**Hand-over after the visit: humanoid robot on wheels for tote handling**

The customer equips warehouses for other firms and wants a robot that works at racks built for people. It should have a head, a torso, two arms and five-fingered hands, and drive on a wheeled base. They will take 40 a year for pilot sites. It is a premium product, but they will compare it with a year's wages.

**The work**
- Lift full totes, 400 x 300 mm and up to 30 kg, from racks whose rails stand 950 to 1,150 mm above the floor. The racks are open below the totes, down to the floor.
- A laden trip lasts up to 30 s; the way back is empty.
- Pick single cartons of up to 0.5 kg.
- Drive at 1 m/s empty and 0.7 m/s with a full tote.
- Cross door sills 10 mm high.
- Work 8 hours on a charge. The sites have 48 V chargers.

**Size and mass**
- 1,800 mm tall.
- Base no larger than 800 x 600 mm, to fit the parking bays.
- 55 kg, so that two people can get it into a van.

**Surroundings**
- Dry, dusty halls with flat concrete floors. Drinks get spilled, and small things get dropped on the robot.
- People use the same aisles. It must notice them ahead and behind.
- A stop must not make it drop its load or fall over. If someone is trapped, a bystander must be able to free them, even with the robot dead.

**Our side**
We build small-batch machinery. Nothing at this volume pays for production moulds. Two fitters do all the assembly, so joints must be testable on the bench before they go into a robot.

## Design

## What a full tote does to the robot

The tote weighs 30 x 9.81 = 294 N, or 147 N per arm. A finger motor peaks at 1 N m, which is 11 N at a fingertip 88 mm away. So the fingers cannot carry the tote. It lies on the forearms and on a rubber pad on the heel of each palm, two thirds and one third. Its centre is then about 200 mm beyond the elbow.

With the upper arm 18° forward, the load sits about 0.28 m ahead of the shoulder. That decides the layout, because the robot stands free and must brake.

## Staying upright

| Choice | Option | Result |
|---|---|---|
| Height | Lifting column | With the hips fixed over the front half of the base, robot and tote balance only about 50 mm behind the front castors. It would tip at about 0.6 m/s². Moving the column back costs reach |
| | **Folding leg** | Lowers the arms and also moves the hips back |
| Castors | Swivelling, 125 mm | With 40 mm of trail, the pivot must stand over 100 mm inside the skirt, and the tipping line moves in with it |
| | **Double omni, 125 mm** | No swivel room; the axle stands 231 mm from the base's middle |
| Large joints | Bought modules | Each adds a housing between the link plates |
| | **Drives built from components** | The link's plate also retains the output bearing, and the drive spaces the plates |

The shin is 340 mm and the thigh 320 mm. Carrying a tote, the shin leans back 45° and the thigh forward 16°. The common centre is then an estimated 200 mm behind the front castors and 814 mm up, so tipping starts at 9.81 x 200/814 = 2.4 m/s². Braking is limited to 1 m/s².

The 7.2 kg battery lies at the rear as a counterweight. Each 160 mm hub wheel shares a rocker with a rear castor. The pivot is 90 mm from the wheel and 141 mm from the castor, so the wheel keeps 61 % of the rocker's load without springs. The rocker swings 4.7° each way; a 10 mm step under both drive wheels needs 3.6°, since the base tilts the other way.

## Torque, axis by axis

Needs are estimates with a full tote.

| Axis | Needed, N m | Rated / peak, N m |
|---|---|---|
| Ankle | 90 at the lowest rack | 160 / 484 |
| Knee | 140 carrying, 250 at the lowest rack | 160 / 484 |
| Hip | 95 | 160 / 484 |
| Waist | 10, to start a turn | 47 / 123 |
| Shoulder pitch | 48 | 47 / 123 |
| Shoulder roll | 10 | 47 / 123 |
| Upper arm turn | 3 | 26 / 64 |
| Elbow | 34 | 26 / 64 |
| Forearm turn, wrists | 3 | 11 / 28, 10 / 23 |
| Neck turn, nod | under 2 | 11 / 28, 5 / 11 |
| Each wheel | 92 kg x 1 m/s² / 2 x 0.08 m = 3.7 | 7 / 20 |

Twelve joints use one drive plan in three sizes: a 160:1 strain wave gear, frameless motor, brake, two encoders and driver board round a hollow shaft. In the medium size the gear sets the limit: the motor could give 0.5 x 160 = 80 N m before losses, the gear 47. Forearms, wrists and neck use bought hollow actuators.

The leg joints, shoulder roll and elbow have an idler bearing opposite the output, so both sides of the link carry. A second bearing in the forearm takes the hand's moment off its actuator.

The elbow is the tight spot. The next drive size is 85 mm across, against a 79 mm elbow barrel, and adds mass far out on the arm. The small drive can stay only if its gear life and heating allow the overload; otherwise the barrel must grow. On the way its brake must hold the tote: 0.5 x 160 = 80 N m.

## Frame and skin

The leg is pairs of plates with drives between them; a 44 mm tube makes the thigh plates twist as one. The torso's spine is a closed box: two 4.76 mm plates 100 mm apart, with bent webs at the sides. Dowels carry the hip's torque. With both cheeks sharing, each takes 484 / 2 / 0.056 m = 4.3 kN.

At 40 a year, metal comes from plate and bar, and curved covers are printed.

| Pieces | Material | Process | What it asks of the shape |
|---|---|---|---|
| Leg and spine plates | 7075-T6 | Laser, then mill or drill jig | Flat blanks in stock thicknesses |
| Floor plate | 6061-T6 | Laser, drill jig | One flat sheet |
| Rockers, castor beam | 6061-T6 | Milled | Plain outlines and straight holes |
| Yokes, elbow forks, arm brackets | 7075-T6 | Milled | Two walls at a right angle |
| Wrist and neck brackets | 42CrMo4 | Milled, hardened | Cheeks of 5 and 3.5 mm |
| Drive housings; flanges, hubs, covers | 6061-T6; 7075-T6 | Turned, drilled | Round, two chuckings |
| Side webs, head frame | 5052-H32 | Laser, bent | One thickness, open bends |
| Hull, torso, thigh and head shells | Resin | Printed, painted | Sections bonded or screwed together |
| Arm and hip covers, hands | PA12 | Nylon powder | Screw posts printed in |
| Skirt, well liner, shin covers | PETG | Filament | Plain walls |
| Visor | PC | Thermoformed | Smoked, clear to the camera |

## Power, cables and stopping

A 48 V, 30 Ah pack feeds the drives through two contactors in series. One trunk runs up the shin and through the knee, hip and waist to the chest. From there a chain enters each arm and passes from driver to driver through the hollow joints.

On a stop, the drives ramp down under power. From 1.2 m/s at 1 m/s² that takes 1.2 s. After 1.5 s the contactors open and the brakes close. Four hold-to-run buttons lift groups of brakes from a supply that bypasses key and contactors; a charger can feed it if the battery is flat. The buttons for leg and arms also block the bridge on each driver board and short the motor's phases, so that body and limbs sink slowly; the speed has to be tested.

Lidars look forward and back. A printed liner round the foot of the leg keeps spills off the electrics and drains through the floor plate.

## Building and servicing

1. Build and test the twelve drives on the bench.
2. Fit castor beam and power parts to the floor plate, then the finished shin, rockers, battery and hull.
3. Add thigh, hip and torso frame, then neck and shells.
4. Build each arm from its bench-built parts and hang it on its shoulder.

Arm covers are half shells on screws. A finger lifts out whole once the palm plate is off.

## Check against the brief

| Target | Verdict |
|---|---|
| 30 kg tote, 30 s trips | To be tested: within every peak, but elbow (34 against 26) and shoulder (48 against 47) exceed their ratings while laden, and so does the knee at the lowest rack (250 against 160). Gear life and heating over a shift's trips must be worked out for all three; any that fails needs a larger drive |
| Rails at 950 to 1,150 mm | To be tested. The arms reach these heights with the hip at about 570 to 770 mm, and the straight leg gives 842. But at the lowest rail the hip stands at least 110 mm further forward than when carrying, so driving off from there must be proven |
| 0.5 kg carton | To be tested; depends on grip friction |
| 1 m/s empty | Met: 860°/s on a 160 mm wheel is 1.2 m/s |
| 0.7 m/s laden | To be tested; limit set at 0.8 |
| 10 mm sill | Missed from rest, to be tested with a run-up. The skirt clears 14 mm, but from rest with a tote the front castors need about 220 N, and the drive wheels push about 150 at friction 0.45. It needs a run-up, at 0.35 m/s at most: a dead stop from 0.69 could lift its centre the 24 mm that tip it. If the run-up fails, the drive wheels need more load or grip |
| 8 hours | To be tested: 1,440 Wh allows 180 W, and electronics take about 100. Motion and lifted brakes come on top, so a whole shift's energy has to be worked out |
| 48 V charging | Not shown: the socket is rated 58 V and 15 A, but the customer must tell us the chargers' end voltage, current and plug |
| 1,800 mm tall | Met in the normal stance; with the leg straight it is 1,844 |
| Base 800 x 600 mm | Met: 684 x 544, with contact edge and side panels |
| 55 kg | Missed: about 62 kg. The deck's opening ends 72 mm short of the battery's rear. For the van, the battery therefore lifts out by its strap through a hatch behind the deck, with the deck off, the two cables across it unplugged and the two over its ears pushed aside: 62 - 7.2 = 54.8 kg, still to be weighed; without this counterweight the robot must be held. The customer has yet to be asked whether this will do |
| Spills, dust and dropped things | To be tested. The rear seam of the battery's hatch has no ledge under it, so it must be taped over. The torso's fan draws in dusty air and needs a filter |
| Noticing people | To be tested. The lidars report only to the base computer; whether the stop relay needs safety scanners is to be settled first |
| Safe stop | Missed in part: a fault in the computer's control of the leg can still tip the robot. The stop itself is to be tested |
| Freeing a person | Missed in part. Wheels and all joints but the fingers can be released, but the body must be steadied: as the leg sinks, it can tip the robot. The leg's button is therefore on the robot's back, 1,284 mm up, in reach of whoever steadies it; in the tail it would be 100 mm above the floor. A release that lowers the body in balance isn't in the model yet. The pin brakes of forearm turn, wrists and neck lift too, but their motors' phases stay open, so hand and head must be held. The fingers stay locked. Steel knuckle keys would take over 10 N m, so these are nylon, which shears at about 48 MPa. Sheared on both sides of the motor, a key should break at 2 x 4³/3 x 48 = 2,050 N mm, or 23 N at the tip, which has to be tested |
| Joints testable on the bench | Met without load for the twelve built drives: two keeper screws hold gear and motor together before the drive is fitted. Full load needs the link's plate, or a bench plate still to be made |
| 40 a year without moulds | Met, apart from one forming tool for the visor; the price, against a year's wages, and two fitters' hours for 40 robots are not worked out yet |

Another weakness stays open: many combinations of leg angles would tip the robot. Ankle, knee and hip must always move together under the computer's load chart. A separate safety controller must watch their angles and brake them in time; its limits have to be worked out.

## It can still topple or trap someone

The safety controller is missing from the model below. To be worked out are the leg angles that tip the robot under each load, how far the joints run on before their brakes hold, and how the controller reads the angles without the computer. It holds up the robot's release. So do the missing means of lowering the body in balance, and two tests: how fast body and limbs sink with the phases shorted, and at what force the nylon keys break.

design.py (build123d, millimetres) builds the pieces and their assembly, and ends with product, the parts list, where each made piece names the folder of its shop programs. Its other words: bodies: what moves as one, the first standing still; joins: how the copies of a body hold; joints: a tree, each at 0 in the pose drawn; stops: copies that meet at the end of a range; loops: pins that close a linkage; couples: gears, screws, belts and cables; rolls: how it runs on the floor; cables: drawn only; order: each copy with the way it comes from, and how far; show: about six seconds of the product at work; along: threaded on before the wire is fixed; yearly: how many are made in a year; spec: the ratings, loads, sizes and flows of such a product; drives: what moves each axis; tools: tool points with their payload. Part 1 of 5:

FILE: design.py
"""Wheeled humanoid robot: a mobile base, a three-joint folding leg, a waist, a two-axis neck and two seven-axis arms with five-fingered hands."""

import math
from bisect import bisect
from collections import defaultdict
from functools import cache
from itertools import accumulate
from types import SimpleNamespace as Sizes

from build123d import *


# ---------------------------------------------------------------- Axes
# The robot faces -y, its left arm is at +x, and the waist turns about x = y = 0.
HEIGHT = 1800
HIP_Z = 798
THIGH, THIGH_LEAN = 320, 26  # hip to knee, which stands to the rear
SHIN, SHIN_LEAN = 340, 15  # knee to ankle
KNEE_Y, KNEE_Z = THIGH * math.sin(math.radians(THIGH_LEAN)), HIP_Z - THIGH * math.cos(math.radians(THIGH_LEAN))
ANKLE_Y, ANKLE_Z = KNEE_Y - SHIN * math.sin(math.radians(SHIN_LEAN)), KNEE_Z - SHIN * math.cos(math.radians(SHIN_LEAN))
WAIST_Z = 948  # seat of the waist drive
SHOULDER_X, SHOULDER_Y, SHOULDER_Z = 238, 30, 1400
UPPER_ARM, FOREARM = 284, 235
NECK_Y, NECK_Z = 5, 1540  # the head nods about this line
POSE = {
    -1: Sizes(name="right", pitch=6, roll=3, twist=7, elbow=69, forearm=12, sway=-8, flex=0, thumb=40),
    1: Sizes(name="left", pitch=6, roll=13, twist=-1, elbow=70, forearm=14, sway=-7, flex=-8, thumb=62),
}

# ---------------------------------------------------------------- Fits and fastenings
FIT = 0.03  # play of a pilot in its bore
PRESS = 0.06  # interference of a pressed shaft: twice the tolerance of an H6 bore and an IT7 shaft
TIGHT = 0.01  # interference of a bearing's ring
BOND = 0.05  # play of a bonded round seat
LEAD = 0.4  # lead-in chamfer
DOWEL_FIT = 0.02  # a dowel's hole is reamed this much under size in one part, and over size in the other
CLEAR = {2: 2.4, 2.5: 2.9, 3: 3.4, 4: 4.5, 5: 5.5, 6: 6.6, 8: 9}  # clearance holes
PITCH = {2: 0.4, 2.5: 0.45, 3: 0.5, 4: 0.7, 5: 0.8, 6: 1.0, 8: 1.25}
CAP_HEAD = {2: (3.8, 1.5), 2.5: (4.5, 2), 3: (5.5, 2.5), 4: (7, 3), 5: (8.5, 4), 6: (10, 5), 8: (13, 6)}  # ISO 4762: head, key
SUNK_HEAD = {3: (6.72, 2), 4: (8.96, 2.5), 5: (11.2, 3), 6: (13.44, 4)}  # ISO 10642: head, key
TAPPING_D, TAPPING_HEAD, TAPPING_PILOT = 2.9, 5.5, 2.3  # thread-forming screws of the covers
UP, DOWN = (Align.CENTER, Align.CENTER, Align.MIN), (Align.CENTER, Align.CENTER, Align.MAX)


def polar(radius, count, start=0):
    """Points evenly spaced on a circle."""
    return [(radius * math.cos(math.radians(start + 360 * k / count)), radius * math.sin(math.radians(start + 360 * k / count))) for k in range(count)]


def grid(x, y):
    """The corners of a rectangle about the origin."""
    return [(i * x / 2, j * y / 2) for i in (-1, 1) for j in (-1, 1)]


def facing(at, way, x_dir=None):
    """A place at a point, whose z points that way."""
    return Plane(at, x_dir=x_dir or ((0, 1, 0) if abs(way[0]) > 0.9 else (1, 0, 0)), z_dir=way).location


def profile(*corners):
    """Half section of a turned piece through corners (diameter, z) or (diameter, z, chamfer)."""
    spots, points = [Vector(c[0] / 2, c[1]) for c in corners], []
    for k, (corner, spot) in enumerate(zip(corners, spots)):
        beside = (spots[k - 1], spots[(k + 1) % len(spots)])
        points += [spot + (other - spot).normalized() * corner[2] for other in beside] if len(corner) > 2 else [spot]
    with BuildSketch(Plane.XZ) as sketch:
        Polygon(*[(p.X, p.Y) for p in points], align=None)
    return sketch.sketch


def bores(face, points, diameter, depth):
    """Round holes that go down from a face."""
    with Locations(*[face * Pos(*p) for p in points]):
        Cylinder(diameter / 2, depth, align=DOWN, mode=Mode.SUBTRACT)


def tapped(face, points, size, depth):
    """Blind threads, each with its tap drill three pitches deeper."""
    bores(face, points, size, depth)
    bores(face, points, size - PITCH[size], depth + 3 * PITCH[size])


def reamed(face, points, diameter, depth):
    """Blind holes for dowels, which end in the point of a drill 0.2 smaller."""
    bores(face, points, diameter, depth)
    with Locations(*[face * Pos(*p, -depth) for p in points]):
        Cone(0, round(diameter) / 2 - 0.1, 0.3 * (round(diameter) - 0.2), align=DOWN, mode=Mode.SUBTRACT)


def countersunk(face, points, size, depth):
    """Clearance holes for ISO 10642 screws."""
    bores(face, points, CLEAR[size], depth)
    with Locations(*[face * Pos(*p) for p in points]):
        Cone(size / 2, SUNK_HEAD[size][0] / 2, (SUNK_HEAD[size][0] - size) / 2, align=DOWN, mode=Mode.SUBTRACT)


def seat(face, diameter, depth, at=(0, 0)):
    """A bore that centres something, with its lead-in."""
    bores(face, [at], diameter, depth)
    with Locations(face * Pos(*at)):
        Cone(diameter / 2, diameter / 2 + LEAD, LEAD, align=DOWN, mode=Mode.SUBTRACT)


# ---------------------------------------------------------------- Standard parts
def hex_socket(top, key, depth):
    with BuildSketch(Plane.XY.offset(top)) as sketch:
        RegularPolygon(key / 2, 6, major_radius=False)
    extrude(sketch.sketch, amount=-depth, mode=Mode.SUBTRACT)


def make_cap_screw(size, length):
    """ISO 4762."""
    head, key = CAP_HEAD[size]
    with BuildPart() as screw:
        revolve(profile((0, size), (head, size, 0.1 * size), (head, 0), (size, 0), (size, -length, 0.1 * size), (0, -length)), Axis.Z)
        hex_socket(size, key, 0.55 * size)
    return screw.part


def make_sunk_screw(size, length):
    """ISO 10642."""
    head, key = SUNK_HEAD[size]
    with BuildPart() as screw:
        revolve(profile((0, 0), (head, 0), (size, (size - head) / 2), (size, -length, 0.1 * size), (0, -length)), Axis.Z)
        hex_socket(0, key, 0.4 * size)
    return screw.part


def make_tapping_screw(length, sunk=False):
    """With a pan head, or countersunk to ISO 7050."""
    top = 0 if sunk else 2.4
    head = ((TAPPING_HEAD, 0), (TAPPING_D, (TAPPING_D - TAPPING_HEAD) / 2)) if sunk else ((TAPPING_HEAD, top, 1), (TAPPING_HEAD, 0), (TAPPING_D, 0))
    with BuildPart() as screw:
        revolve(profile((0, top), *head, (TAPPING_D, 2.3 - length), (0.6, -length), (0, -length)), Axis.Z)
        with Locations((0, 0, top), Location((0, 0, top), (0, 0, 90))):
            Box(2.8, 0.6, 1.3, align=DOWN, mode=Mode.SUBTRACT)
    return screw.part


def make_ring(bore, outer, width):
    """A plain bought ring that stands on z = 0."""
    with BuildPart() as ring:
        revolve(profile((bore, 0), (outer, 0), (outer, width), (bore, width)), Axis.Z)
    return ring.part


def make_bush(outer, wall, length):
    """A sleeve with smooth mouths that keeps a cable off the edges of a hole."""
    with BuildPart() as bush:
        revolve(profile((outer - 2 * wall, 0, wall / 2), (outer - BOND, 0), (outer - BOND, length), (outer - 2 * wall, length, wall / 2)), Axis.Z)
    return bush.part


def make_dowel(diameter, length):
    """ISO 2338."""
    with BuildPart() as dowel:
        revolve(profile((0, 0), (diameter, 0, 0.1 * diameter), (diameter, length, 0.1 * diameter), (0, length)), Axis.Z)
    return dowel.part


def make_bearing_inner(bore, outer, width):
    return make_ring(bore, bore + (outer - bore) / 3, width)


def make_bearing_outer(bore, outer, width):
    """Outer ring with balls and seals, which stand back from its faces."""
    lip, race = bore + (outer - bore) / 3 + 0.1, outer - (outer - bore) / 3
    with BuildPart() as ring:
        revolve(profile((lip, 0.3), (race, 0.3), (race, 0), (outer, 0, 0.2), (outer, width, 0.2), (race, width), (race, width - 0.3), (lip, width - 0.3)), Axis.Z)
    return ring.part


# ---------------------------------------------------------------- Joint drives, in three sizes
# The output points along +z. z = 0 is the face that seats on the link's cheek, which is also the bearing's outer retainer.
RATIO = 160
SPIGOT = 1.5  # height of the pilots between the parts of a drive
CHEEK = 6  # thickness of the arms' cheeks
BOARD_T = 1.6
BOARD_SCREW = 2.5
PORT_PLAY = 1.5  # room for a grommet in the side cable way
END_PLAY = 0.2  # of the rotor's rear bearing, which slides on the shaft and is bonded where it comes to lie
NIP = 0.1  # the output bearing is up to 0.075 under its width: flange and cheek meet its rings first, and the screws close this gap behind them
TUBE_BUSH_T = 2  # of the bush in the board's middle hole, in which the cable tube's free end runs
NOTCHES = (33, 206)  # where the leads of motor and brake pass the board's rim


def drive(**sizes):
    """A drive's sizes, and the stations along its axis that follow from them."""
    d = Sizes(**sizes)
    d.z_race = d.pilot - d.roller[2]  # back of the crossed roller bearing
    d.z_boss = d.z_race - d.hub  # front of the flexspline
    d.z_clamp = d.z_boss - d.boss_t
    d.z_journal = d.z_clamp - d.clamp_t
    d.z_back = d.z_boss - d.cup  # back of the circular spline
    d.z_spline = d.z_back + d.spline
    d.z_stack = d.z_back - 1 - (d.coils + d.stack) / 2  # the stator's shoulder
    d.z_bulkhead = d.z_back - 1.8 - d.coils
    d.z_rear = d.z_bulkhead - d.ball[2] - 0.8
    d.z_flange = d.z_rear + SPIGOT - d.flange_t  # the end cover's flange, under the tie screws
    d.z_magnet = d.z_rear - d.brake_t - 0.2
    d.z_board = d.z_magnet - 4.5
    d.z_room = d.z_board - BOARD_T - d.headroom
    d.z_end = d.z_room - d.end_wall
    d.z_idler = d.z_end - d.stand  # shoulder of the idler bearing
    d.cavity = d.cover - 2 * d.cover_wall
    d.board_pcd = d.cavity - 8
    d.seal = d.flange + 6
    d.ties, d.outputs, d.flexes = polar(d.pcd / 2, d.tie_count, 180 / d.tie_count), polar(d.out_pcd / 2, d.out_count, 180 / d.out_count), polar(d.flex_pcd / 2, d.flex_count)
    d.keepers = polar(d.pcd / 2, 2)
    d.post_r = d.board_pcd / 2 - 1
    d.posts = polar(d.post_r, 3, 60)
    d.bus_plugs = [(-0.165 * d.cavity, side * 0.31 * d.cavity) for side in (1, -1)]
    d.link_plugs = [(0.06 * d.cavity, side * 0.39 * d.cavity) for side in (1, -1)]  # large drives only
    d.lead_way = 3 * d.lead + 0.7
    d.motor_plug, d.brake_plug = (0.39 * d.cavity, 0), (-0.33 * d.cavity, -0.16 * d.cavity)
    d.notches = [polar(d.cavity / 2 - 2 * d.lead, 1, angle)[0] for angle in NOTCHES]
    return d


# roller, ball, idler: bore, outside and width of the output, rotor and idler bearings. rated, peak: N m at the output.
# keeper: size and length of the two screws that hold a drive together until it is tied to its link, and how deep their heads lie. bus, lead: wires of the supply and of the motor.
# The flexspline's screws, class 12.9, hold 620, 165 and 75 N m by friction; those of the output 560, 150 and 75.
LARGE = drive(name="L", od=110, pcd=100, tie=5, tie_count=8, roller=(60, 90, 13), pilot=3, hub=3, nose=27, flange=80, well=(54, 9), out_pcd=67, out=6, out_count=8,
              frame=32, teeth_d=81.3, cup=38, spline=14, spline_pilot=88, boss=52, boss_t=5, boss_bore=26, flex_pcd=40, flex=8, flex_count=8, flex_length=35, clamp_t=8,
              motor=85, stack=13, coils=24, gap_d=63, rotor=51, rim=2.2, ball=(20, 27, 4), tube=(16, 1), shaft_bore=17, brake=66, brake_t=12, post_length=22,
              cover=90, flange_t=3, cover_wall=2.5, headroom=9, end_wall=3, stand=1, idler=(40, 52, 7), keeper=(4, 25, 33), cable=6, bus=1.75, lead=1.6, rated=160, peak=484)
MEDIUM = drive(name="M", od=85, pcd=75, tie=4, tie_count=8, roller=(40, 65, 10), pilot=2, hub=2, nose=13, flange=56, well=(38, 6.5), out_pcd=47, out=5, out_count=6,
               frame=25, teeth_d=63.5, cup=17, spline=7, spline_pilot=68, boss=40, boss_t=3, boss_bore=22, flex_pcd=30, flex=4, flex_count=12, flex_length=25, clamp_t=6,
               motor=60, stack=10, coils=19, gap_d=43, rotor=33, rim=1.8, ball=(15, 21, 4), tube=(12, 0.5), shaft_bore=12.8, brake=48, brake_t=9.5, post_length=20,
               cover=67, flange_t=3, cover_wall=2, headroom=5.5, end_wall=2, stand=4.5, idler=(25, 37, 7), keeper=(3, 25, 9), cable=3, bus=1.3, lead=1, rated=47, peak=123)
SMALL = drive(name="S", od=70, pcd=62, tie=3, tie_count=6, roller=(30, 55, 10), pilot=2, hub=2, nose=8.5, flange=46, well=(31, 5.4), out_pcd=38.5, out=4, out_count=6,
              frame=20, teeth_d=50.8, cup=14, spline=6, spline_pilot=56, boss=31, boss_t=2.5, boss_bore=18, flex_pcd=24, flex=3, flex_count=12, flex_length=22, clamp_t=4.8,
              motor=50, stack=8, coils=16, gap_d=35, rotor=26, rim=1.6, ball=(12, 18, 4), tube=(9, 0.5), shaft_bore=9.8, brake=37, brake_t=7.5, post_length=18,
              cover=55, flange_t=4, cover_wall=1.5, headroom=4.8, end_wall=1.6, stand=0.5, idler=(17, 23, 4), keeper=(2.5, 20, 9), cable=3, bus=1.3, lead=1, rated=26, peak=64)


def make_gear_housing(d):
    outer, shoulder, (keeper, _, sunk) = d.roller[1] - TIGHT, d.roller[1] - 7, d.keeper
    with BuildPart() as housing:
        revolve(profile((outer, -NIP, LEAD), (d.od, -NIP, LEAD), (d.od, d.z_spline, LEAD), (d.spline_pilot + FIT, d.z_spline, LEAD), (d.spline_pilot + FIT, d.z_boss + 0.5),
                        (shoulder, d.z_boss + 0.5), (shoulder, d.z_race), (outer, d.z_race)), Axis.Z)
        bores(Pos(), d.ties, CLEAR[d.tie], -d.z_spline)
        bores(Pos(), d.keepers, CAP_HEAD[keeper][0] + 0.4, sunk)
        bores(Pos(), d.keepers, CLEAR[keeper], -d.z_spline)
    return housing.part


def make_motor_housing(d):
    outer, coil_room, z_seat = d.ball[1] - TIGHT, d.motor - 1.8, d.z_bulkhead - d.ball[2]
    with BuildPart() as housing:
        revolve(profile((d.spline_pilot + FIT, d.z_back, LEAD), (d.od, d.z_back, LEAD), (d.od, d.z_rear + SPIGOT, LEAD), (d.cavity - FIT, d.z_rear + SPIGOT), (d.cavity - FIT, d.z_rear, LEAD),
                        (outer - 2, d.z_rear), (outer - 2, z_seat), (outer, z_seat), (outer, d.z_bulkhead, 0.3), (coil_room, d.z_bulkhead), (coil_room, d.z_stack), (d.motor + BOND, d.z_stack),
                        (d.motor + BOND, d.z_back - SPIGOT - 0.2, LEAD), (d.spline_pilot + FIT, d.z_back - SPIGOT - 0.2)), Axis.Z)
        bores(Pos(Z=d.z_back), d.ties, CLEAR[d.tie], d.z_back - d.z_rear)
        tapped(Pos(Z=d.z_back), d.keepers, d.keeper[0], 9)
        bores(Pos(Z=d.z_bulkhead), d.posts, BOARD_SCREW, d.z_bulkhead - d.z_rear)
        bores(Pos(Z=d.z_bulkhead), [(d.post_r, 0)], round(2 * d.lead_way) / 2, d.z_bulkhead - d.z_rear)  # the motor's leads, sealed in with silicone
    return housing.part


def make_end_cover(d):
    """Closes brake and board; its hollow trunnion carries the idler bearing and the cable. A second cable way leaves at the side."""
    journal, z_tip, z_face = d.idler[0] + TIGHT, d.z_idler - d.idler[2], d.z_rear + SPIGOT
    with BuildPart() as cover:
        revolve(profile((d.cavity, z_face, LEAD), (d.od, z_face, LEAD), (d.od, d.z_flange, LEAD), (d.cover, d.z_flange), (d.cover, d.z_end, 0.6), (journal + 2, d.z_end), (journal + 2, d.z_idler),
                        (journal, d.z_idler), (journal, z_tip, LEAD), (journal - 4, z_tip, 0.6), (journal - 4, d.z_room, 0.6), (d.cavity, d.z_room)), Axis.Z)
        bores(Pos(Z=z_face), d.ties, CLEAR[d.tie], z_face - d.z_flange)
        bores(facing((d.cover / 2 + 1, 0, d.z_room + d.headroom / 2 + 0.3), (1, 0, 0)), [(0, 0)], d.cable + PORT_PLAY, d.cover_wall + 2)
    return cover.part


def make_output_flange(d):
    """Its rim is the pilot of the next link."""
    bore, (well, z_floor) = d.roller[0] - FIT, d.well
    land, way = d.roller[0] + 4, d.tube[0] + 2
    with BuildPart() as flange:
        revolve(profile((well, d.nose, LEAD), (d.flange - FIT, d.nose, LEAD), (d.flange - FIT, d.pilot + 0.4, 0.3), (land, d.pilot + 0.4), (land, d.pilot), (bore, d.pilot), (bore, NIP, LEAD),
                        (way, NIP), (way, z_floor, 1), (well, z_floor)), Axis.Z)
        bores(Pos(Z=z_floor), d.flexes, CLEAR[d.flex], z_floor)
        if d is LARGE:
            tapped(Pos(Z=d.nose), d.outputs, d.out, 14)
        else:
            bores(Pos(Z=d.nose), d.outputs, d.out, d.nose - d.pilot)
    return flange.part


def make_bearing_hub(d):
    bore, z_tip = d.roller[0], d.z_boss - d.boss_t / 2 + 0.1
    with BuildPart() as hub:
        revolve(profile((d.tube[0] + BOND, 0, LEAD), (bore, 0, LEAD), (bore, d.z_race), (bore + 7, d.z_race), (bore + 7, d.z_boss, 0.3), (d.boss_bore - FIT, d.z_boss),
                        (d.boss_bore - FIT, z_tip, 0.3), (d.tube[0] + BOND, z_tip)), Axis.Z)
        bores(Pos(), d.flexes, CLEAR[d.flex], -d.z_boss)
    return hub.part


def make_clamp_ring(d):
    """Nut of the flexspline's screws, and seat of the rotor's front bearing."""
    outer, z_tip, z_seat = d.ball[1] - TIGHT, d.z_clamp + d.boss_t / 2 - 0.1, d.z_journal + d.ball[2]
    with BuildPart() as ring:
        revolve(profile((outer - 3, z_tip), (d.boss_bore - FIT, z_tip, 0.3), (d.boss_bore - FIT, d.z_clamp), (d.boss, d.z_clamp, LEAD), (d.boss, d.z_journal, LEAD),
                        (outer, d.z_journal, 0.3), (outer, z_seat), (outer - 3, z_seat)), Axis.Z)
        bores(Pos(Z=d.z_clamp), d.flexes, d.flex, d.clamp_t)
    return ring.part


def make_rotor_shaft(d):
    journal, tail, bore, z_step = d.ball[0] + TIGHT, d.ball[0] - FIT, d.shaft_bore, d.z_bulkhead + END_PLAY
    plug, z_front, z_tail = d.ball[0] + 1.8 + PRESS, d.z_journal + d.ball[2] - 0.2, d.z_magnet - 1.3
    z_collar, z_rotor = d.z_stack + d.stack + 2, d.z_stack - 2
    with BuildPart() as shaft:
        revolve(profile((bore, z_front), (journal, z_front, 0.3), (journal, d.z_journal), (plug, d.z_journal, 0.2), (plug, d.z_back), (d.rotor + 2, d.z_back, 0.3), (d.rotor + 2, z_collar),
                        (d.rotor - BOND, z_collar), (d.rotor - BOND, z_rotor, LEAD), (journal + 1.8, z_rotor), (journal + 1.8, z_step), (tail, z_step), (tail, z_tail, 0.3), (bore, z_tail)), Axis.Z)
    return shaft.part


def make_cable_tube(d):
    """Keeps the cable off the spinning rotor, and brings the output's angle back to the board."""
    outer, wall = d.tube
    with BuildPart() as tube:
        Cylinder(outer / 2, BOARD_T - d.z_board, align=DOWN)
        Hole(outer / 2 - wall)
    return tube.part


def make_tube_bush(d):
    return make_ring(d.tube[0] + 0.08, d.tube[0] + 1 - BOND, TUBE_BUSH_T)


def make_driver_board(d):
    with BuildPart() as board:
        with BuildSketch():
            Circle(d.cavity / 2 - 0.5)
            Circle(d.tube[0] / 2 + 0.5, mode=Mode.SUBTRACT)
            with Locations(*d.posts):
                Circle(1.35, mode=Mode.SUBTRACT)
            with Locations(*[Rot(Z=angle) * Pos(X=d.cavity / 2) for angle in NOTCHES]):
                SlotOverall(7.6 * d.lead, d.lead_way + 0.3, mode=Mode.SUBTRACT)
        extrude(amount=BOARD_T)
    return board.part


def make_roller_ring(d, inner):
    """A ring of the crossed roller bearing; the rollers are drawn as a ridge on the inner one."""
    bore, outer, width = d.roller
    track, h, z0, z1 = (bore + outer) / 2 - 1, 0.27 * width, d.z_race, d.pilot
    mid = (z0 + z1) / 2
    with BuildPart() as ring:
        if inner:
            revolve(profile((bore, z0, 0.5), (track - 0.5, z0), (track - 0.5, mid - h), (track + 2 * h, mid), (track - 0.5, mid + h), (track - 0.5, z1), (bore, z1, 0.5)), Axis.Z)
        else:
            revolve(profile((track + 0.5, z0), (outer, z0, 0.5), (outer, z1, 0.5), (track + 0.5, z1), (track + 0.5, mid + h - 0.4), (track + 2 * h + 0.2, mid), (track + 0.5, mid - h + 0.4)), Axis.Z)
    return ring.part


def make_circular_spline(d):
    z0, z1, teeth = d.z_back, d.z_spline, d.teeth_d + 0.1
    with BuildPart() as ring:
        revolve(profile((teeth, z0 - SPIGOT), (d.spline_pilot, z0 - SPIGOT, 0.3), (d.spline_pilot, z0), (d.od, z0, 0.5), (d.od, z1, 0.5), (d.spline_pilot, z1),
                        (d.spline_pilot, z1 + SPIGOT, 0.3), (teeth, z1 + SPIGOT)), Axis.Z)
        bores(Pos(Z=z1), d.ties, CLEAR[d.tie], d.spline)
        bores(Pos(Z=z1), d.keepers, CLEAR[d.keeper[0]], d.spline)
    return ring.part


def make_flexspline(d):
    outer, inner = d.teeth_d - 0.3, d.teeth_d - 1.5
    with BuildPart() as cup:
        revolve(profile((d.boss_bore, d.z_boss), (d.boss, d.z_boss), (d.boss, d.z_boss - 0.4), (outer, d.z_boss - 0.4, 1.5), (outer, d.z_back), (inner, d.z_back), (inner, d.z_boss - 1, 1.2),
                        (d.boss, d.z_boss - 1), (d.boss, d.z_clamp), (d.boss_bore, d.z_clamp)), Axis.Z)
        bores(Pos(Z=d.z_boss), d.flexes, CLEAR[d.flex], d.boss_t)
    return cup.part


def make_wave_generator(d):
    bore, outer, z0, z1 = d.ball[0] + 1.8, d.teeth_d - 1.7, d.z_back, d.z_spline
    with BuildPart() as plug:
        revolve(profile((bore, z0), (outer, z0), (outer, z1), (0.86 * outer, z1), (0.86 * outer, z1 - 1), (0.76 * outer, z1 - 1), (0.76 * outer, z1), (0.66 * outer, z1),
                        (0.66 * outer, z0 + d.spline / 2), (bore + 6, z0 + d.spline / 2), (bore + 6, z1), (bore, z1)), Axis.Z)
    return plug.part


def make_stator(d):
    outer, inner, z0, z1, tall = d.motor - 2 * d.rim, d.gap_d + 2.6, d.z_stack, d.z_stack + d.stack, (d.coils - d.stack) / 2
    with BuildPart() as stator:
        revolve(profile((d.gap_d, z0), (inner, z0), (inner, z0 - tall, 1), (outer, z0 - tall, 1), (outer, z0), (d.motor, z0), (d.motor, z1), (outer, z1),
                        (outer, z1 + tall, 1), (inner, z1 + tall, 1), (inner, z1), (d.gap_d, z1)), Axis.Z)
    return stator.part


def make_rotor(d):
    z0, z1 = d.z_stack - 2, d.z_stack + d.stack + 2
    with BuildPart() as rotor:
        revolve(profile((d.rotor, z0), (d.gap_d - 1.2, z0), (d.gap_d - 1.2, z1), (d.rotor, z1)), Axis.Z)
    return rotor.part


def make_brake_body(d):
    """Magnet, armature and pressure plate; its three posts carry the board."""
    bore, z0, z1 = d.ball[0] + 6, d.z_rear, d.z_rear - d.brake_t
    with BuildPart() as brake:
        revolve(profile((bore, z0), (d.brake, z0), (d.brake, z1, 0.5), (bore, z1), (bore, z0 - 3.2), (d.brake - 4, z0 - 3.2), (d.brake - 4, z0 - 1.2), (bore, z0 - 1.2)), Axis.Z)
        with Locations((0, 0, z0)):
            with PolarLocations(d.post_r, 3, 60):
                Cylinder(2.5, z0 - d.z_board, align=DOWN)
                with Locations((-3, 0)):
                    Box(4, 5, 1.2, align=DOWN)
                Cylinder(CLEAR[BOARD_SCREW] / 2, z0 - d.z_board, align=DOWN, mode=Mode.SUBTRACT)
    return brake.part


def make_brake_disc(d):
    bore, z0, z1 = d.ball[0] + BOND, d.z_rear - 0.3, d.z_magnet
    with BuildPart() as disc:
        revolve(profile((bore, z0), (bore + 5, z0), (bore + 5, z0 - 1), (d.brake - 5, z0 - 1), (d.brake - 5, z0 - 2.8), (bore + 5, z0 - 2.8), (bore + 5, z1), (bore, z1)), Axis.Z)
    return disc.part


def make_motor_magnet_ring(d):
    bore, outer, z0 = d.ball[0] + BOND, d.tube[0] + 21, d.z_magnet
    with BuildPart() as ring:
        revolve(profile((bore, z0), (outer, z0), (outer, z0 - 2.6), (outer - 9, z0 - 2.6), (outer - 9, z0 - 1.3), (bore, z0 - 1.3)), Axis.Z)
    return ring.part


def make_output_magnet_ring(d):
    return make_ring(d.tube[0] + BOND, d.tube[0] + 10, 1.4)


def make_flange_bush(d):
    return make_bush(d.tube[0] + 2, 1 + d.tube[1], d.well[1])


def make_trunnion_bush(d):
    return make_bush(d.idler[0] - 4, 1.5, d.z_room - d.z_idler + d.idler[2])


def make_grommet(d):
    return make_bush(d.cable + PORT_PLAY, PORT_PLAY / 2, d.cover_wall + 1)


def make_shaft_seal(d):
    with BuildPart() as seal:
        revolve(profile((d.seal, 0), (d.seal, 3), (d.flange + 1.5, 3), (d.flange, 0.8), (d.flange + 1, 0.4), (d.flange + 2.6, 2), (d.seal - 1.6, 2), (d.seal - 1.6, 0)), Axis.Z)
    return seal.part


def cheek_holes(face, d, thickness):
    """Where a drive seats on a link: the bearing's pilot, the seal's bore and the threads of the tie screws."""
    seat(face, d.roller[1] + FIT, d.pilot)
    bores(face, [(0, 0)], d.seal, thickness)
    bores(face, d.ties, d.tie, thickness)


def saddle_holes(face, d, thickness):
    """Where a link lies on a drive's end cover, under the heads of the tie screws."""
    seat(face, d.cover + 0.1, thickness)
    bores(face, d.ties, CLEAR[d.tie], thickness)


def output_holes(face, d, thickness, sunk=True):
    """Where a link goes on a drive's output: the flange's pilot, a cable way, and the screws from the far side."""
    seat(face, d.flange, SPIGOT)
    bores(face, [(0, 0)], d.well[0] - 8, thickness)
    if sunk:
        countersunk(face * Pos(Z=-thickness) * Rot(Y=180), d.outputs, d.out, thickness)
    else:
        bores(face, d.outputs, CLEAR[d.out], thickness)


def idler_holes(face, d, thickness):
    """Seat of an idler bearing, with a lip behind it."""
    seat(face, d.idler[1] - TIGHT, d.idler[2])
    bores(face, [(0, 0)], d.idler[1] - 2.5, thickness)


def make_retainer(d):
    with BuildPart() as ring:
        revolve(profile((d.roller[1] + FIT, 0, LEAD), (d.od, 0, LEAD), (d.od, CHEEK, LEAD), (d.seal, CHEEK, LEAD), (d.seal, d.pilot), (d.roller[1] + FIT, d.pilot)), Axis.Z)
        bores(Pos(Z=CHEEK), d.ties, d.tie, CHEEK)
    return ring.part


# ---------------------------------------------------------------- Sculpted covers
# A body is lofted along X through rows (x, y0, y1, z0, z1, n, mid): across, high, how full the section is, and its widest line.
UPRIGHT = Plane((0, 0, 0), x_dir=(0, 0, 1), z_dir=(0, 1, 0))  # rows then read (z, x0, x1, y0, y1, n, mid)
FAR = 900  # beyond any piece
POST, POST_BORE, POST_FLOOR = 9, 6.2, 3  # screw posts of the covers


def section(x, y0, y1, z0, z1, n, mid, side):
    """The outline across X at x. n: 2 an ellipse, 3 full, 6 nearly square; (above, below)."""
    y, half, edges = (y0 + y1) / 2, (y1 - y0) / 2, []
    for high, power in zip((z1 - mid, z0 - mid), n):
        turns = [k * math.pi / 400 for k in range(401)]
        rise = [abs(math.sin(t)) ** (2 / power) if 0 < k < 400 else 0 for k, t in enumerate(turns)]
        fine = [Vector(x, y + half * math.copysign(abs(math.cos(t)) ** (2 / power), math.cos(t)), mid + high * r) for t, r in zip(turns, rise)]
        run = [0, *accumulate((b - a).length for a, b in zip(fine, fine[1:]))]
        spots = [(bisect(run, s := run[-1] * k / 12) - 1, s) for k in range(1, 12)]
        points = [fine[0], *(fine[i] + (fine[i + 1] - fine[i]) * ((s - run[i]) / (run[i + 1] - run[i])) for i, s in spots), fine[-1]]
        ways = [Vector(0, 0, way * high).normalized() * (run[-1] / 12) for way in (1, -1)]
        edges.append(Edge.make_spline(points, ways, parameters=list(range(13)), scale=False))
    return Wire([edges[side < 0], Edge.make_line((x, y0, mid), (x, y1, mid))] if side else edges)


def rounded(s, depth, how):
    """Rows that close the end s over depth: a "dome", or a barrel about "y"."""
    x, y0, y1, z0, z1, n, mid = s
    y, out = (y0 + y1) / 2, []
    for f in (0.12, 0.2, 0.3, 0.4, 0.5, 0.6, 0.7, 0.8, 0.87, 0.93, 0.97, 0.99, 1):
        fy = f if how == "dome" else 1 - 0.25 * (1 - f) ** 3
        out.append((x + depth * (1 - math.sqrt(1 - f * f)), y + (y0 - y) * fy, y + (y1 - y) * fy, mid + (z0 - mid) * f, mid + (z1 - mid) * f, n, mid))
    return out


def even(rows):
    """Rows at even steps, on curves that pass through the given ones and never overshoot them."""
    flat = [(*r[:5], *(r[5] if isinstance(r[5], tuple) else (r[5], r[5])), r[6]) for r in rows]
    steps = [math.hypot(b[0] - a[0], max(abs(v - u) for u, v in zip(a[1:5], b[1:5]))) for a, b in zip(flat, flat[1:])]
    rates = [[(v - u) / h for u, v in zip(a, b)] for a, b, h in zip(flat, flat[1:], steps)]
    slopes = [rates[0], *([2 * p * q / (p + q) if p * q > 0 else 0 for p, q in zip(a, b)] for a, b in zip(rates, rates[1:])), rates[-1]]
    out, count = [], min(max(round(sum(steps) / 15), 14), 40)
    for i in range(count):
        s, k = i * sum(steps) / (count - 1), 0
        while k < len(steps) - 1 and s > steps[k]:
            s, k = s - steps[k], k + 1
        t, h = s / steps[k], steps[k]
        r = [(1 + 2 * t) * (1 - t) ** 2 * a + t * (1 - t) ** 2 * h * p + t * t * (3 - 2 * t) * b + t * t * (t - 1) * h * q for a, b, p, q in zip(flat[k], flat[k + 1], slopes[k], slopes[k + 1])]
        out.append((*r[:5], (r[5], r[6]), r[7]))
    return out


def laid(rows, wall, start=None, end=None):
    """The rows to loft through: drawn in by the wall, and closed or run past at the ends."""
    if wall:
        near = [(rows[max(k - 1, 0)], rows[min(k + 1, len(rows) - 1)]) for k in range(len(rows))]
        rows = [(r[0], *(r[i] + wall * math.hypot(1, (b[i] - a[i]) / (b[0] - a[0])) * (1 if i % 2 else -1) for i in range(1, 5)), *r[5:]) for r, (a, b) in zip(rows, near)]
    for way, how in ((1, start), (-1, end)):
        first, rest = (rows[0], rows[1:]) if way > 0 else (rows[-1], rows[-2::-1])
        first = (first[0] + way * (wall if how else -0.5 * bool(wall)), *first[1:])
        rows = ((rounded(first, way * (how[0] - wall), how[1]) if how and how[0] else [first]) + list(rest))[::way]
    return even(rows)


@cache
def body(rows, wall=0.0, start=None, end=None, side=0, at=UPRIGHT):
    """A smooth solid through the rows, or with a wall the room inside it. start, end: (depth, kind) closes that end. side: only the half above or below mid."""
    return Solid.make_loft([at * section(*r[:6], r[6] - side * bool(wall), side) for r in laid(rows, wall, start, end)])


def block(x0, x1, y0, y1, z0, z1):
    return Solid.make_box(x1 - x0, y1 - y0, z1 - z0, Plane((x0, y0, z0)))


def rods(face, points, diameter=POST, length=FAR):
    """Round posts that stand on a face."""
    return [Solid.make_cylinder(diameter / 2, length, Plane(face * Pos(*p))) for p in points]


def prism(sketch, length):
    return Solid.extrude(sketch.face(), sketch.face().normal_at() * length)


def outline(plane, *corners):
    """A flat shape through corners (x, y) or (x, y, radius)."""
    with BuildSketch(plane) as sketch:
        points = [c[:2] for c in corners]
        Polygon(*(points if sum(a[0] * b[1] - b[0] * a[1] for a, b in zip(points, points[1:] + points[:1])) > 0 else points[::-1]), align=None)
        for corner in corners:
            if len(corner) > 2:
                fillet(sketch.vertices().sort_by_distance(corner[:2])[0], corner[2])
    return sketch.sketch


def paired(*corners):
    """The corners of one side, then their mirror images back along the other."""
    return [*corners, *((-c[0], *c[1:]) for c in corners[::-1] if c[0])]


def hollow(outer, room, *posts):
    """A shell: the outer body less the room inside, in which posts and lugs are left standing."""
    add(outer)
    add(room.cut(*posts) if posts else room, mode=Mode.SUBTRACT)


def screw_wells(face, points, bore=POST_BORE):
    """In the posts that stand on a face: a well for each screw's head, down to a thin floor."""
    add(rods(face * Pos(Z=POST_FLOOR), points, bore) + rods(face * Pos(Z=-1), points, CLEAR[3], POST_FLOOR + 2), mode=Mode.SUBTRACT)


def pilots(face, points, depth=9):
    bores(face, points, TAPPING_PILOT, depth)


def from_behind(y):
    """A face that looks to the rear; points on it read (z, x)."""
    return facing((0, y, 0), (0, 1, 0), (0, 0, 1))


def from_front(y):
    """A face that looks to the front; points on it read (z, -x)."""
    return facing((0, y, 0), (0, -1, 0), (0, 0, 1))


def beside(x):
    """A face that looks along +x; points on it read (y, z)."""
    return facing((x, 0, 0), (1, 0, 0))


def both(*spots):
    """Points (z, x) on both sides of the middle."""
    return [(z, s * x) for z, x in spots for s in (-1, 1)]


# ---------------------------------------------------------------- Mobile base
SHEET_3, PLATE_5, PLATE_6, PLATE_8, PLATE_10, PLATE_13 = 3, 4.76, 6.35, 7.94, 9.53, 12.7  # stock thicknesses
BASE_Y, BASE_TOP, BASE_SIDE, BASE_WALL = 138, 266, 263, 3  # the hull's pieces are drawn about its middle, y = BASE_Y
# Hull from the middle outward: x, half length, bottom, top, and how far the upper and lower corners run along it.
HULL = ((0, 332, 50, 266, 80, 38), (100, 330, 50, 266, 80, 38), (175, 325, 50, 266, 78, 38), (212, 319, 52, 266, 74, 39), (235, 311, 55, 262, 72, 40), (250, 302, 59, 252, 69, 41), (BASE_SIDE, 292, 65, 235, 66, 42))
HULL_WIDEST = 135
NOSE_X, LAP, LAP_T, LAP_ZS = 167, 10, 5, ((84, 120), (192, BASE_TOP))  # the hull is printed in six sections of tough resin, and bonded over backing strips
BROW_Z, BROW_SHIFT = 243, (1.7, 0.35)  # above this line the ends are set back and down
BROW_RIB, FIELD_SHIFT = (92, 74), (0.8, 0.15)  # half widths of the rib that runs up to the lidar; it and the field round the camera are set back less
NOSE_SCREWS = ((-45, -277), (45, -277))  # they tie the nose, and so the lidar, to the floor plate
DECK_X, DECK_Y, DECK_SLOT, DECK_SLOT_AT = 226, 220, (34, 3), (-165, 85)
DECK_SCREWS = grid(438, 300)
WELL_X, WELL_REAR, TROUGH_X, TROUGH_REAR = 104, -15, 75, 200  # where the leg comes through the deck, and the trough it folds into
# What falls into the well or the trough is kept from the electrics by a liner and a spout, and leaves through the drain in the floor plate
LINER = Sizes(x=88, front=-199, rear=WELL_REAR + 8, flare=215, top=257.5, wall=1.8, feet=((92, WELL_REAR + 13.5), (30, -193)))
DRAIN_AT, DRAIN, DRAIN_HOLES, SPOUT = (0, -122), (104, 128), ((84.5, -150), (84.5, -60)), ((48, -64), (63.5, WELL_REAR), (TROUGH_X + 2.5, 6))
FLOOR_Z, FLOOR_X, FLOOR_Y = 70, 228, 286  # floor plate
FLOOR_TOP = FLOOR_Z + PLATE_6
LUG_X, LUG_YS, LUG_T = 207, (95, 185), 6
SKIRT_POSTS = ((192, 112), (192, 150))
SONAR_X, SONAR_Z, SONAR_Y = 148, 143, -322
EYE_SLOT, BASE_CAMERA_Z, BASE_CAMERA_Y = (96, 21), 212, -305
CAMERA_DEPTH, CAMERA_SCREWS, WINDOW_T, PANEL_T = 25, ((-22.5, 0), (22.5, 0)), 6, 4
LIDAR_Y, LIDAR_Z, LIDAR_D, LIDAR_H, LIDAR_SCREWS = -264, 272, 72, 37, ((-20, 0), (20, 0))
PANEL_UNITS, PANEL_Y = ((-138, 165), (138, 165)), 318  # main switch and charging socket in the tail
RELEASES, RELEASE_Y = ((-138, 100),), 316  # button in the tail that lifts the wheels' brakes
REAR_LIDAR = Sizes(d=38, h=35, y=310, z=203, apart=48, niche=32, back=290)  # in a niche of the tail, from where it sees the half circle behind
EDGE = Sizes(x=230, h=20, depth=20, lead=120)  # contact edge across the tail, on its widest line
# The castors are double omni wheels. They need no room to swivel, so large ones stand right at the skirt, and make the line that the robot would tip over
CASTOR_D, CASTOR_W, CASTOR_Y, CASTOR_GAP, CASTOR_HUB = 125, 42, 231, 3, (8.2, 15, 37)
BEAM_W, BEAM_H, BEAM_XS = 20, 19, (-110, -35, 35, 110)  # the front castors' beam under the floor plate
WHEEL_D, WHEEL_W, WHEEL_X, WHEEL_PCD = 160, 48, 174, 30  # hub motors
# On each side a rocker shares the weight between the drive wheel and the rear castor, so that the wheel keeps its load on sills and ramps
CARRIER_X, CARRIER_T, PIVOT_Y, PIVOT_R, ROCKER_GAP, STOP_REACH = 127, 19, 90, 17, 5, 60  # the rocker's underside meets the floor plate this far from the pivot
PIVOT_Z = FLOOR_TOP + ROCKER_GAP + PIVOT_R
ROCK = math.degrees(math.acos(PIVOT_R / math.hypot(STOP_REACH, PIVOT_R + ROCKER_GAP)) - math.atan2(STOP_REACH, PIVOT_R + ROCKER_GAP))
CASTOR_X = CARRIER_X + CARRIER_T  # the castors' hubs seat here, on the rockers and on the beam's ends
AXLE_D, AXLE_SEAT, AXLE_JOURNAL, ROCKER_BUSH = 25, 22, 16, Sizes(outer=18, length=9, flange=24, t=1)
AXLE_END, AXLE_WASHER = CARRIER_X + CARRIER_T + ROCKER_BUSH.t + 0.2, (6.6, 22, 2)
BATTERY, BATTERY_Y, BATTERY_APART = (220, 136, 136), 218, 234  # 48 V 30 Ah, hard at the rear as the counterweight
HATCH, HATCH_SCREWS = Sizes(x=142, ledge=126, back=286.8), ((-133, -238), (133, -238))  # over the battery's rear, which the deck's opening doesn't reach; drawn as the tail is
POWER_BOARD, POWER_HOLES, STANDOFF = (90, 70), (80, 60), 8
# Bought boxes on the floor plate: size, place and turn, and the distance between their two screws
FLOOR_BOXES = {"Contactor": ((44, 44, 58), ((-119, -150, 90), (-165, -124, 90)), 56), "Precharge relay": ((50, 30, 24), ((-124, -74, 90),), 62), "Safety relay": ((100, 90, 23), ((-2, 28, 0),), 112),
               "Converter": ((74, 58, 28), ((116, -237, 90),), 86), "Wheel driver": ((120, 62, 28), ((0, -236, 0),), 132), "Base computer": ((74, 58, 26), ((-116, -237, 90),), 86)}
POWER_AT = (141, -125)
# Sockets on the base board: x, y, and height over its underside
BASE_SOCKETS = {"supply": (-30, -14, 17), "wheels": (-12, -24, 11.7), "trunk": (6, -24, 11.7), "battery": (23, -28, 8.6), "key": (24, -20, 8.6), "converter": (24, -12, 8.6), "link": (-14, 20, 8.6),
                "lidar": (-30, 29, 5.2), "right sonar": (-19, 29, 5.2), "left sonar": (-8, 29, 5.2), "wheel bus": (3.5, 29, 5.2), "computer": (19, 29, 5.2),
                "relay": (19, 21, 5.2), "right strip": (40, 20, 5.2), "left strip": (40, 12, 5.2), "edge": (40, 2, 5.2), "releases": (39, -16, 8.6)}
RAIL_YS = (-185, -120, -50, 120)  # screws under the ankle cheeks


def hull_outline(x, y0, y1, z0, z1, corners, mid):
    """The hull's section: flat top and bottom, and bowed ends that are widest at mid."""
    (top, low), k, edges = corners, 0.6, []
    for y, s in ((y1, 1), (y0, -1)):
        edges += [Edge.make_bezier((x, y - s * run, z), (x, y - s * run * (1 - k), z), (x, y, mid + (z - mid) * k), (x, y, mid)) for z, run in ((z1, top), (z0, low))]
    return Wire(edges + [Edge.make_line((x, y0 + run, z), (x, y1 - run, z)) for z, run in ((z1, top), (z0, low))])


@cache
def hull(wall=0.0):
    rows = [(x, -half, half, low, top, (a - wall, b - wall), HULL_WIDEST) for x, half, low, top, a, b in HULL]
    return Solid.make_loft([hull_outline(*row) for row in laid([(-r[0], *r[1:]) for r in rows[:0:-1]] + rows, wall)])


@cache
def hull_shell():
    """The whole hull, open below, at the sides and for the deck, which lies on a ledge."""
    lugs = [block(*sorted((s * x0, s * 248)), t * y - 9, t * y + 9, z0, FLOOR_TOP + LUG_T) for s in (-1, 1) for t in (-1, 1) for y in LUG_YS for x0, z0 in ((LUG_X - 8, FLOOR_TOP), (FLOOR_X + 4, 40))]
    ledge = block(-DECK_X - 6, DECK_X + 6, -DECK_Y - 8, DECK_Y + 8, BASE_TOP - 7, BASE_TOP + 5)
    under_deck = Pos(Z=BASE_TOP - SHEET_3)
    with BuildPart() as shell:
        hollow(hull(), hull(BASE_WALL), ledge, *lugs)
        add(block(-DECK_X - 0.5, DECK_X + 0.5, -DECK_Y - 0.5, DECK_Y + 0.5, BASE_TOP - SHEET_3, FAR), mode=Mode.SUBTRACT)
        add(block(-DECK_X + 10, DECK_X - 10, 6 - DECK_Y, DECK_Y - 6, BASE_TOP - 20, FAR), mode=Mode.SUBTRACT)
        add(prism(outline(Plane.XY, *paired((FLOOR_X + 2, -FLOOR_Y - 11, 42), (FLOOR_X + 2, FLOOR_Y + 11, 42))), FLOOR_Z - 1), mode=Mode.SUBTRACT)
        bores(Pos(Z=FLOOR_TOP + LUG_T), [p for y in LUG_YS for p in grid(2 * LUG_X, 2 * y)], CLEAR[4], LUG_T)
        add(rods(under_deck * Rot(X=180), DECK_SCREWS, POST, 11))
        pilots(under_deck, DECK_SCREWS, 8)
    return shell.part


def brow(rib=False):
    """What is taken off above the brow's line. The nose keeps a rib under the lidar, and there the line dips round the camera."""
    front, (foot, head), top = Plane.XZ.offset(DECK_Y + 12), BROW_RIB, BASE_TOP + 5
    sunk = lambda corners, shift: prism(outline(front, *corners), 120) - hull().moved(Pos(0, shift[0], -shift[1]))
    if not rib:
        return [sunk(paired((FAR / 2, BROW_Z), (FAR / 2, top)), BROW_SHIFT)]
    facets = [sunk([(s * foot, BROW_Z, 10), (s * FAR / 2, BROW_Z), (s * FAR / 2, top), (s * head, top)], BROW_SHIFT) for s in (-1, 1)]
    return [*facets, sunk(paired((108, 187, 25), (160, BROW_Z + 2), (160, top)), FIELD_SHIFT)]


def make_hull_corner(x_side):
    """Two backing strips reach under the nose or the tail, with room for the glue."""
    band = lambda x0, x1: [block(*sorted((x_side * x0, x_side * x1)), -FAR, -DECK_Y - 14, *heights) - hull(BASE_WALL + LAP_T) for heights in LAP_ZS]
    with BuildPart() as corner:
        add(hull_shell())
        add(block(*sorted((x_side * NOSE_X, x_side * FAR)), -FAR, 0, 0, FAR), mode=Mode.INTERSECT)
        add([root & hull(BASE_WALL / 2) for root in band(NOSE_X + 1, NOSE_X + LAP)])
        add([strip & hull(BASE_WALL + 0.2) for strip in band(NOSE_X - LAP, NOSE_X + LAP / 2)])
        add(brow(), mode=Mode.SUBTRACT)
    return corner.part


def hull_end():
    """The middle of an end, drawn as the front one."""
    return hull_shell() & block(-NOSE_X, NOSE_X, -FAR, 0, 0, FAR)


def slot_at(y, z, size):
    """A slot that looks to the front."""
    with BuildSketch(Plane.XZ.offset(-y)) as sketch:
        with Locations((0, z)):
            SlotOverall(*size)
    return sketch.sketch


def make_hull_nose():
    """Carries lidar, depth camera and sonars; it has a sunk brow above and a scoop below, and two lugs on the floor plate."""
    scoop = outline(Plane.XZ.offset(FLOOR_Y + 14), *paired((142, 40), (140, 52), (108, 76, 20)))
    camera = (block(-34, 34, BASE_CAMERA_Y + 25, BASE_CAMERA_Y + 29, BASE_CAMERA_Z - 10, BASE_TOP), block(-34, 34, BASE_CAMERA_Y + 18, BASE_CAMERA_Y + 29, BASE_CAMERA_Z + 14, BASE_TOP),
              prism(slot_at(BASE_CAMERA_Y - 0.5, BASE_CAMERA_Z, [v + 14 for v in EYE_SLOT]), 30))
    sonars = rods(from_front(SONAR_Y + 6), both((SONAR_Z, SONAR_X)), 37)
    lugs = [block(x - 8, x + 8, -FAR, y + 7, FLOOR_TOP, FLOOR_TOP + 14) for x, y in NOSE_SCREWS]
    with BuildPart() as nose:
        add(hull_end())
        add([pad & hull(BASE_WALL / 2) for pad in (*camera, *sonars, *lugs, block(-146, 146, -FAR, -FLOOR_Y - 9, 40, FLOOR_Z + 10))])
        for cut in brow(rib=True):
            add(cut, mode=Mode.SUBTRACT)
        add(prism(scoop, 60), mode=Mode.SUBTRACT)
        with Locations((0, LIDAR_Y, LIDAR_Z)):
            Cylinder(43, 14, align=DOWN)
        add(Solid.make_cone(36, 43, 22, Plane((0, LIDAR_Y, LIDAR_Z - 14 - 22))) - hull(BASE_WALL - 0.5))  # the pedestal runs down into the brow
        bores(Pos(0, LIDAR_Y, LIDAR_Z), LIDAR_SCREWS, CLEAR[3], 20)
        bores(Pos(0, LIDAR_Y, LIDAR_Z), [(0, 20)], 8, 20)
        extrude(slot_at(BASE_CAMERA_Y, BASE_CAMERA_Z, EYE_SLOT), WINDOW_T, mode=Mode.SUBTRACT)
        extrude(slot_at(BASE_CAMERA_Y - WINDOW_T, BASE_CAMERA_Z, EYE_SLOT), 20, taper=-14, mode=Mode.SUBTRACT)
        bores(from_behind(BASE_CAMERA_Y + 29), [(BASE_CAMERA_Z, u) for u, _ in CAMERA_SCREWS], CLEAR[3], 4)
        bores(from_front(SONAR_Y), both((SONAR_Z, SONAR_X)), 16.3, 10)
        with Locations(*[from_front(SONAR_Y) * Pos(*p) for p in both((SONAR_Z, SONAR_X))]):
            Cone(11, 21, 9, align=UP, mode=Mode.SUBTRACT)
        pilots(Pos(Z=FLOOR_TOP) * Rot(Y=180), NOSE_SCREWS)
    return nose.part


def make_hull_tail():
    """Drawn facing the front, as the nose is.."""
    r, units, buttons = REAR_LIDAR, [(z, x) for x, z in PANEL_UNITS], [(z, x) for x, z in RELEASES]
    pads = [*rods(from_front(PANEL_T - PANEL_Y), units, 44), *rods(from_front(PANEL_T - RELEASE_Y), buttons, 30), block(-r.niche - 3, r.niche + 3, -FAR, 3 - r.back, r.z - 11, FAR)]
    ledge = Pos(0, -r.y, r.z)
    with BuildPart() as tail:
        add(hull_end())
        add([pad & hull(BASE_WALL / 2) for pad in pads])
        shelf = lambda s, x0, x1: block(*sorted((s * x0, s * x1)), 1 - HATCH.back, -DECK_Y - 9, 235, FAR) - hull(BASE_WALL + LAP_T)
        add(hatch_block(0), mode=Mode.SUBTRACT)
        add([shelf(s, HATCH.x + 1, HATCH.x + 9) & hull(BASE_WALL / 2) for s in (-1, 1)])
        add([shelf(s, HATCH.ledge, HATCH.x + 5) & hull(BASE_WALL + 0.2) for s in (-1, 1)])  # the hatch lies on these
        pilots(Pos(Z=BASE_TOP), HATCH_SCREWS, 12)
        add(brow(), mode=Mode.SUBTRACT)
        add(block(-r.niche, r.niche, -FAR, -r.back, r.z, FAR), mode=Mode.SUBTRACT)
        extrude(outline(Plane(ledge), *paired((r.niche - 1, -r.d / 2 - 2, 10), (r.niche - 1, 0))), -10)
        pilots(ledge, [(s * r.apart / 2, 0) for s in (-1, 1)])
        bores(ledge, [(0, 0)], 6, 12)
        add(rods(from_front(-PANEL_Y), units, 36) + rods(from_front(5 - PANEL_Y), units, 22.3), mode=Mode.SUBTRACT)
        add(rods(from_front(-RELEASE_Y), buttons, 24) + rods(from_front(5 - RELEASE_Y), buttons, 16.3), mode=Mode.SUBTRACT)
        add(rods(from_front(-PANEL_Y), [(HULL_WIDEST, EDGE.lead)], 5), mode=Mode.SUBTRACT)
        with BuildSketch(Plane.XZ.offset(FLOOR_Y + 20)):  # vents
            with Locations((0, 102)):
                with GridLocations(14, 0, 12, 1):
                    SlotOverall(36, 5, rotation=90)
        extrude(amount=40, mode=Mode.SUBTRACT)
    return tail.part


def hatch_block(play):
    """The part of the tail that the battery's hatch takes up."""
    return block(play - HATCH.x, HATCH.x - play, play - HATCH.back, 10 - DECK_Y, 230, FAR)


def make_battery_hatch():
    """Carries the deck's rear edge, so the deck comes off first; drawn as the tail is."""
    with BuildPart() as hatch:
        add(hull_end())
        add(hatch_block(0.3), mode=Mode.INTERSECT)
        add(brow(), mode=Mode.SUBTRACT)
        with Locations(*[(*p, BASE_TOP - BROW_SHIFT[1]) for p in HATCH_SCREWS]):
            CounterSinkHole(CLEAR[3] / 2, TAPPING_HEAD / 2, counter_sink_angle=90)
    return hatch.part


def make_contact_edge():
    """A soft profile that follows the tail.."""
    with BuildPart() as edge:
        add(hull().moved(Pos(Y=EDGE.depth)))
        add(block(-EDGE.x, EDGE.x, FLOOR_Y, FAR, HULL_WIDEST - EDGE.h / 2, HULL_WIDEST + EDGE.h / 2), mode=Mode.INTERSECT)
        add(hull(), mode=Mode.SUBTRACT)
    return edge.part


def make_rear_lidar():
    r = REAR_LIDAR
    with BuildPart() as lidar:
        with BuildSketch():
            RectangleRounded(r.d, r.d, 6)
        extrude(amount=r.h - 14)
        with BuildSketch():
            SlotOverall(r.apart + 9, 9)
        extrude(amount=2)
        revolve(profile((0, 0), (r.d - 3, 0), (r.d - 3, r.h, 1), (0, r.h)), Axis.Z)
        bores(Pos(Z=2), [(s * r.apart / 2, 0) for s in (-1, 1)], CLEAR[3], 2)
    return lidar.part


def side_outline(inset):
    """The hull's end face, drawn in, laid flat."""
    _, half, low, top, a, b = HULL[-1]
    return Face(Plane.YZ.to_local_coords(hull_outline(0, inset - half, half - inset, low + inset, top - inset, (a - inset, b - inset), HULL_WIDEST)))


def make_light_guide():
    with BuildPart() as guide:
        extrude(side_outline(1), SHEET_3, dir=(0, 0, 1))
        extrude(side_outline(16), SHEET_3, dir=(0, 0, 1), mode=Mode.SUBTRACT)
    return guide.part


def make_light_strip():
    """Side-emitting LED tape on the guide's inner edge."""
    with BuildPart() as strip:
        add(block(-220, 220, HULL[-1][2] + 16, HULL[-1][2] + 18, 0, SHEET_3))
    return strip.part

def make_side_panel():
    with BuildPart() as panel:
        extrude(side_outline(6), SHEET_3, dir=(0, 0, 1))
    return panel.part


def make_side_badge():
    """The raised field on the side panel."""
    with BuildPart() as badge:
        extrude(outline(Plane.XY, *paired((165, 88, 8), (165, 160, 40))), SHEET_3)
    return badge.part


def make_deck():
    with BuildPart() as deck:
        extrude(outline(Plane.XY, *paired((0, TROUGH_REAR), (TROUGH_X, TROUGH_REAR, 6), (TROUGH_X, WELL_REAR, 6), (WELL_X, WELL_REAR, 12), (WELL_X, -DECK_Y, 2), (DECK_X, -DECK_Y, 2), (DECK_X, DECK_Y, 2))[1:]), SHEET_3)
        with BuildSketch():
            with Locations(DECK_SLOT_AT):
                SlotOverall(*DECK_SLOT)
        extrude(amount=SHEET_3, mode=Mode.SUBTRACT)
        with Locations(*[(*p, SHEET_3) for p in DECK_SCREWS]):
            CounterSinkHole(CLEAR[3] / 2, TAPPING_HEAD / 2, counter_sink_angle=90)
    return deck.part


def make_trough():
    """Hangs under the deck's slot."""
    depth, top, tip = 128, BASE_TOP - SHEET_3, SPOUT[0][1]
    floor = lambda y: top - depth + (depth - 4) * (y - WELL_REAR) / (TROUGH_REAR - WELL_REAR)
    slab = lambda low, high: prism(outline(Plane.YZ.offset(-FAR / 2), *[(y, floor(y) + z) for y, z in ((tip, low), (20, low), (20, high), (tip, high))]), FAR)
    plan = lambda inset: prism(outline(Plane.XY, *paired(*[(x - inset, y) for x, y in SPOUT])), FAR)
    with BuildPart() as trough:
        extrude(outline(Plane.YZ, (WELL_REAR, top), (TROUGH_REAR + 8, top), (TROUGH_REAR + 8, top - 3), (WELL_REAR, top - depth - 3)), TROUGH_X + 2.5, both=True)
        add(block(-TROUGH_X - 10, TROUGH_X + 10, WELL_REAR, TROUGH_REAR + 8, top - 2.5, top))
        extrude(outline(Plane.YZ, (WELL_REAR, top), (TROUGH_REAR, top), (TROUGH_REAR, top - 4), (WELL_REAR, top - depth)), TROUGH_X, both=True, mode=Mode.SUBTRACT)
        add((slab(-2.6, 6) & plan(0)) - (slab(0, 7) & plan(3)))
    return trough.part


def make_well_liner():
    """Walls off the ankle from the electrics, and flares out under the well's edge. It is bedded on the floor plate with silicone.."""
    c, feet = LINER, [(s * x, y) for x, y in LINER.feet for s in (-1, 1)]
    rims = ((FLOOR_TOP, c.x, c.front), (c.flare, c.x, c.front), *((z, WELL_X + 8, 2 - DECK_Y) for z in (c.top - 3, c.top)))  # height, half width, front
    with BuildPart() as liner:
        for wall, mode in ((c.wall, Mode.ADD), (0, Mode.SUBTRACT)):
            loft([outline(Plane.XY.offset(z), *paired((x + wall, y - wall, 10 + wall), (x + wall, c.rear + c.wall - wall))) for z, x, y in rims], ruled=True, mode=mode)
        with Locations(*[(*p, FLOOR_TOP) for p in feet]):
            Box(13, 13, 2, align=UP)
        add([block(*sorted((s * c.x, s * (c.x + 10.5))), c.rear - 20, c.rear, FLOOR_TOP, FLOOR_TOP + 2) for s in (-1, 1)])  # the rear feet run on along the walls
        bores(Pos(Z=FLOOR_TOP + 2), feet, CLEAR[4], 2)
        bores(beside(c.x + c.wall), [(ANKLE_Y - BASE_Y, ANKLE_Z)], LARGE.cable + PORT_PLAY, c.wall)
    return liner.part


def make_skirt(x_side):
    """A quarter of the dark skirt, which hangs on the floor plate by two posts."""
    rims = ((14, 220, 293), (47.5, 238, 297), (49.5, 238, 297))  # height, half width, half length; the lowest rim passes over a sill
    with BuildPart() as skirt:
        for wall, mode in ((0, Mode.ADD), (2.5, Mode.SUBTRACT)):
            loft([outline(Plane.XY.offset(z), *paired((x - wall, wall - y, 48 - wall), (x - wall, y - wall, 48 - wall))) for z, x, y in rims], ruled=True, mode=mode)
        add(block(*sorted((0, x_side * FAR)), -FAR, 0, 0, FAR), mode=Mode.INTERSECT)
        for x, y in SKIRT_POSTS:
            extrude(outline(Plane.XZ.offset(y), *[(x_side * u, z) for u, z in ((x - 5, FLOOR_Z), (x + 5, FLOOR_Z), (222, 49), (236.5, 49), (224, 24), (x - 5, 52))]), 5, both=True)
        pilots(Pos(Z=FLOOR_Z), [(x_side * x, -y) for x, y in SKIRT_POSTS])
    return skirt.part


def box_screws(at, apart):
    """The two screws of a box on the floor plate."""
    x, y, turn = at
    return [(x + u, y + v) for u, v in polar(apart / 2, 2, turn)]
